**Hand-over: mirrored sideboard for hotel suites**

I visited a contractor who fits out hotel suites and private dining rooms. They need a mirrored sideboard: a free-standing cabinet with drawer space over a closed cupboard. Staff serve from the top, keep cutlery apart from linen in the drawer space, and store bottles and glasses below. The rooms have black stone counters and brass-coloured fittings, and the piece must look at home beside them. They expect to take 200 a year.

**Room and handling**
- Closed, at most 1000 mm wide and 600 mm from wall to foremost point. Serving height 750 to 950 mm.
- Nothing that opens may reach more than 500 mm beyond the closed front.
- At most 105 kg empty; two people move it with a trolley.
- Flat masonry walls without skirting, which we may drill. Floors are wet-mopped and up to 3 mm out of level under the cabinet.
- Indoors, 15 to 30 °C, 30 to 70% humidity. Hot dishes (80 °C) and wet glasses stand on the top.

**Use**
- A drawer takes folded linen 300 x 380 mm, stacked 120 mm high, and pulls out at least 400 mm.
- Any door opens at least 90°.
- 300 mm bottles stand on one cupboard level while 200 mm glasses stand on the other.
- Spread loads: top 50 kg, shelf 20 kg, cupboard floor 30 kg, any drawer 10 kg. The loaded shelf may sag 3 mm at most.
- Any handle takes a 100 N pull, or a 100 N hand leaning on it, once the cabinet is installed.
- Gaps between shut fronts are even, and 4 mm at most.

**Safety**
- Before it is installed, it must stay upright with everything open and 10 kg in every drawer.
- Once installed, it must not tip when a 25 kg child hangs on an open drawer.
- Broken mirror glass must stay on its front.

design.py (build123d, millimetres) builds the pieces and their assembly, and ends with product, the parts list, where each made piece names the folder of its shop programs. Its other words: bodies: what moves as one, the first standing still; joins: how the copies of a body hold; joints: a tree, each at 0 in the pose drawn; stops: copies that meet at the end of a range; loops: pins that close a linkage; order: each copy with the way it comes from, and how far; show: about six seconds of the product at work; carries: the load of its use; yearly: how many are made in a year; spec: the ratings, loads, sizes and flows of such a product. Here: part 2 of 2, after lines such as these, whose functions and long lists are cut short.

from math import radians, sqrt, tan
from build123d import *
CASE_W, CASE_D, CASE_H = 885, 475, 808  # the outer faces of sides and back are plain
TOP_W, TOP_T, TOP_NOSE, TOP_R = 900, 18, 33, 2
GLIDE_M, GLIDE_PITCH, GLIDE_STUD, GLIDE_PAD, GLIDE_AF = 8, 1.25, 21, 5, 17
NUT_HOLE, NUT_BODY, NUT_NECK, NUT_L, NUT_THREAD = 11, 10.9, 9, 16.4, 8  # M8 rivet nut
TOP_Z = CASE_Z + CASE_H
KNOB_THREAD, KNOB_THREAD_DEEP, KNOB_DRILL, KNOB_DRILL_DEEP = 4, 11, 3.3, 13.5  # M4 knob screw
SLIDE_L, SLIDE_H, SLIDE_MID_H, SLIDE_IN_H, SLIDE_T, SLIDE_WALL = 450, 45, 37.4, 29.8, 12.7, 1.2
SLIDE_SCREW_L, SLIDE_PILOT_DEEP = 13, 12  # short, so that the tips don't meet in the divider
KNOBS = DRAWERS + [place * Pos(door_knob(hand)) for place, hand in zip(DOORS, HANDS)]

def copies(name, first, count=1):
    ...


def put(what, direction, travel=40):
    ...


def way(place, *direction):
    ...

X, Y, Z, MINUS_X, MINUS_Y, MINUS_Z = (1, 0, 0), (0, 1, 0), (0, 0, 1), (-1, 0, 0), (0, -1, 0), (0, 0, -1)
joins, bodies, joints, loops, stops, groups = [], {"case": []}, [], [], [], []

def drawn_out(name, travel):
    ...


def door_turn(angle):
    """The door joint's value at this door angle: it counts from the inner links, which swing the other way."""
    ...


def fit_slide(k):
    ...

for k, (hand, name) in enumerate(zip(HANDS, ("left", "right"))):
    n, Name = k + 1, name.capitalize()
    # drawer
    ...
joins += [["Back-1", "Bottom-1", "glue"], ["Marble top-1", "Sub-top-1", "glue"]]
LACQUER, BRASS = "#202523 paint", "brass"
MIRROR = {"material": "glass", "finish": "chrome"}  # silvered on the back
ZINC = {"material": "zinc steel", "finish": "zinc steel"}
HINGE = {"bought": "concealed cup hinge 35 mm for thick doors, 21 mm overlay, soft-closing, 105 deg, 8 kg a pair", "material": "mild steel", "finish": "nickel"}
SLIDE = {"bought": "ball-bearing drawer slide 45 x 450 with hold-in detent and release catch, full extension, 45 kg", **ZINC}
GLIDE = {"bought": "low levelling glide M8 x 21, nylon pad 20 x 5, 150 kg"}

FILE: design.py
MADE = {
    ("MDF", LACQUER): ["Left side", "Right side", "Bottom", "Deck", "Divider", "Back", "Drawer core", "Left door core", "Right door core"],
    ("plywood", LACQUER): ["Shelf", "Sub-top"],
    ("plywood", "maple"): ["Drawer side", "Drawer back", "Drawer sub-front"],  # clear varnish on birch plywood
    ("MDF", "MDF"): ["Drawer bottom"],
    ("stainless steel 304", BRASS): ["Base long rail", "Base short rail", "Trim rail", "Door stile", "Drawer stile"],  # brass-coloured vapour deposit
    ("brass C360", BRASS): ["Knob"],
}

pieces = {name: {"folder": name.lower().replace(" ", "_").replace("-", "_"), "material": material, "finish": finish}
          for (material, finish), names in MADE.items() for name in names}
pieces["Knob"]["threads"] = [{"male": False, "d": KNOB_THREAD, "pitch": 0.7, "from": [0, 0, 0], "to": [0, 0, KNOB_THREAD_DEEP]}]

product = {
    "name": "Mirrored sideboard with a marble top",
    "yearly": 200,
    "pieces": {
        **pieces,
        "Marble top": {"bought": "black marble slab 900 x 508 x 18, polished, edges eased", "material": "marble", "finish": "#2b2f2d paint", "grams": 22200},
        "Drawer mirror": {"bought": "mirror glass 3 mm, drawer size, drilled, with safety film", **MIRROR, "grams": 660},
        "Left door mirror": {"bought": "mirror glass 3 mm, left door size, drilled, with safety film", **MIRROR, "grams": 2010},
        "Right door mirror": {"bought": "mirror glass 3 mm, right door size, drilled, with safety film", **MIRROR, "grams": 2010},
        "Mirror tape": {"bought": "double-sided foam mirror tape 19 x 1, cut to 420", "material": "foam", "finish": "white foam", "grams": 1.5},
        "Hinge arm": {**HINGE, "grams": 58},
        "Hinge cup": {**HINGE, "grams": 28},
        "Hinge inner link": {**HINGE, "grams": 6},
        "Hinge outer link": {**HINGE, "grams": 6},
        "Slide cabinet rail": {**SLIDE, "grams": 241},
        "Slide middle rail": {**SLIDE, "grams": 228},
        "Slide drawer rail": {**SLIDE, "grams": 183},
        "Shelf pin": {"bought": "shelf support pin 5 x 16, steel, 15 kg", "material": "mild steel", "finish": "nickel", "grams": 2.7},
        "Dowel": {"bought": "beech cabinet dowel 8 x 30", "material": "beech", "finish": "beech", "grams": 1},
        "Knob sleeve": {"bought": "aluminium round spacer M4 x 25, plain, outside 8", "material": "aluminium", "finish": "plain aluminium", "grams": 2.4},
        "Knob cushion": {"bought": "soft silicone washer 8 x 12 x 3", "material": "silicone", "finish": "clear", "grams": 0.2},
        "Knob washer": {"bought": "large or penny washer ISO7093 M4, 12 x 1, brass-plated steel", "material": "mild steel", "finish": BRASS, "grams": 0.8},
        "Front washer": {"bought": "large or penny washer M4, 16 x 1.2, zinc steel", "material": "mild steel", "finish": "zinc steel", "grams": 1.76},
        "Bumper": {"bought": "self-adhesive door bumper 7 x 3", "material": "polyurethane rubber", "finish": "clear", "grams": 0.15},
        "Rivet nut": {"bought": "blind rivet nut M8, reduced head, sheet 0.5-3, steel", **ZINC, "grams": 5.33,
                      "threads": [{"male": False, "d": GLIDE_M, "pitch": GLIDE_PITCH, "from": [0, 0, NUT_THREAD - NUT_L], "to": [0, 0, -NUT_L]}]},
        "Glide": {**GLIDE, "material": "pa6", "finish": "natural white nylon", "grams": 1.4},
        "Glide stud": {**GLIDE, **ZINC, "grams": 9,
                       "threads": [{"male": True, "d": GLIDE_M, "pitch": GLIDE_PITCH, "from": [0, 0, GLIDE_PAD], "to": [0, 0, GLIDE_PAD + GLIDE_STUD]}]},
        "Wall bracket": {"bought": "anti-tip angle bracket 40 x 40 x 40 x 2, steel", **ZINC, "grams": 46},
        "Wall spacer": {"bought": "round spacer M5 x 10, bore 5.3, outside 10, nylon", "material": "pa6", "finish": "natural white nylon", "grams": 0.64},
        "Wall plug": {"bought": "nylon wall plug 8 x 40", "material": "pa6", "finish": "grey plastic", "grams": 1.2},
        "Knob screw": {"bought": "ISO7045 M4x35", "finish": BRASS},
        "Base screw": {"bought": "TAPPING 3.9x16"},
        "Bracket screw": {"bought": "TAPPING 3.9x16"},
        "Front screw": {"bought": "TAPPING 3.9x30"},
        "Wall screw": {"bought": "TAPPING 4.8x70"},
        "Hinge screw": {"bought": "WOOD 3.5x16"},
        "Back screw": {"bought": "WOOD 3x25"},
        "Slide screw": {"bought": "drawer slide screw 4 x 13, flat head 8 x 1.8", **ZINC, "grams": 1.6,
                        "threads": [{"male": True, "d": 4, "pitch": -1.8, "from": [0, 0, 0], "to": [0, 0, -SLIDE_SCREW_L]}]},
    },
    "bodies": bodies,
    "joins": joins,
    "joints": joints,
    "loops": loops,
    "stops": stops,
    "order": [
        {"group": "base", "steps": [{"put": ["Base long rail-1"]}, put(["Base short rail-1"], MINUS_X), put(["Base short rail-2"], X), put(["Base long rail-2"], Y),
                                    put(copies("Rivet nut", 1, 4), MINUS_Z)]},
        {"group": "sub-top", "steps": [{"put": ["Sub-top-1"]}, put(copies("Wall bracket", 1, 2), MINUS_Z), put(copies("Bracket screw", 1, 4), MINUS_Z)]},
        {"group": "divider", "steps": [{"put": ["Divider-1"]}, *fit_slide(1), *fit_slide(2)]},
        {"group": "drawer bays", "steps": [{"put": ["Deck-1"]}, put(copies("Dowel", 25, 3), Z), put(["@divider"], Z), put(copies("Dowel", 28, 3), Z), put(["@sub-top"], Z, 60)]},
        {"group": "right side", "steps": [{"put": ["Right side-1"]}, *fit_slide(3), put(copies("Dowel", 13, 12), MINUS_X)]},
        *groups,
        {"put": ["Left side-1"]}, *fit_slide(0), put(copies("Dowel", 1, 12), X),
        put(["Bottom-1"], X), put(["@drawer bays"], X), put(["@right side"], X),
        put(["Back-1"], Z, CASE_H), put(copies("Back screw", 1, 6), Y),
        put(["@base"], MINUS_Z), put(copies("Base screw", 1, 6), MINUS_Z, 50),
        *[put([pad, stud], MINUS_Z) for pad, stud in zip(copies("Glide", 1, 4), copies("Glide stud", 1, 4))],
        put(["Marble top-1"], Z),
        put(copies("Shelf pin", 1, 2), X), put(copies("Shelf pin", 3, 2), MINUS_X),
        {"put": ["Shelf-1"], "path": [[0, 0, 10], [0, -CASE_D, 0]]},
        # On site the case is levelled and then screwed to the wall, with the drawers taken out
        put(copies("Wall screw", 1, 2), MINUS_Y, 80), put(copies("Wall spacer", 1, 2), Y, 80), put(copies("Wall plug", 1, 2), Y, 80),
        # The slides are parted for fitting; each catch springs over its stop as the drawer goes in
        put(["@left drawer"], MINUS_Y, CASE_D), put(["@right drawer"], MINUS_Y, CASE_D), put(copies("Bumper", 1, 2), MINUS_Y),
        put(["@left door"], MINUS_Y, 80), put(copies("Hinge screw", 1, 4), X, 100),
        put(["@right door"], MINUS_Y, 80), put(copies("Hinge screw", 5, 4), MINUS_X, 100),
    ],
    "show": [
        {"move": {"left door": door_turn(0), "right door": door_turn(0)}, "seconds": 1.5},
        {"move": drawn_out("left", SLIDE_L), "seconds": 1.2},
        {"move": drawn_out("left", 0) | drawn_out("right", SLIDE_L), "seconds": 1.2},
        {"move": drawn_out("right", 0), "seconds": 1},
        {"move": {"left door": 0, "right door": 0}, "seconds": 1.5},
    ],
    "carries": [{"on": ["Marble top-1"], "newtons": 500}, {"on": ["Shelf-1"], "newtons": 200}, {"on": ["Bottom-1"], "newtons": 300},
                {"on": ["Drawer bottom-1"], "newtons": 100}, {"on": ["Drawer bottom-2"], "newtons": 100}],
    "spec": {"size": [TOP_W, None, TOP_Z + TOP_T], "grams": 90000,
             "loads": [{"on": f"Knob-{k + 1}", "newtons": 100, "way": way(place, *push)}  # a hard pull, and a hand leaning on the knob
                       for k, place in enumerate(KNOBS) for push in ((0, 0, -1), (0, -1, 0))]},
}
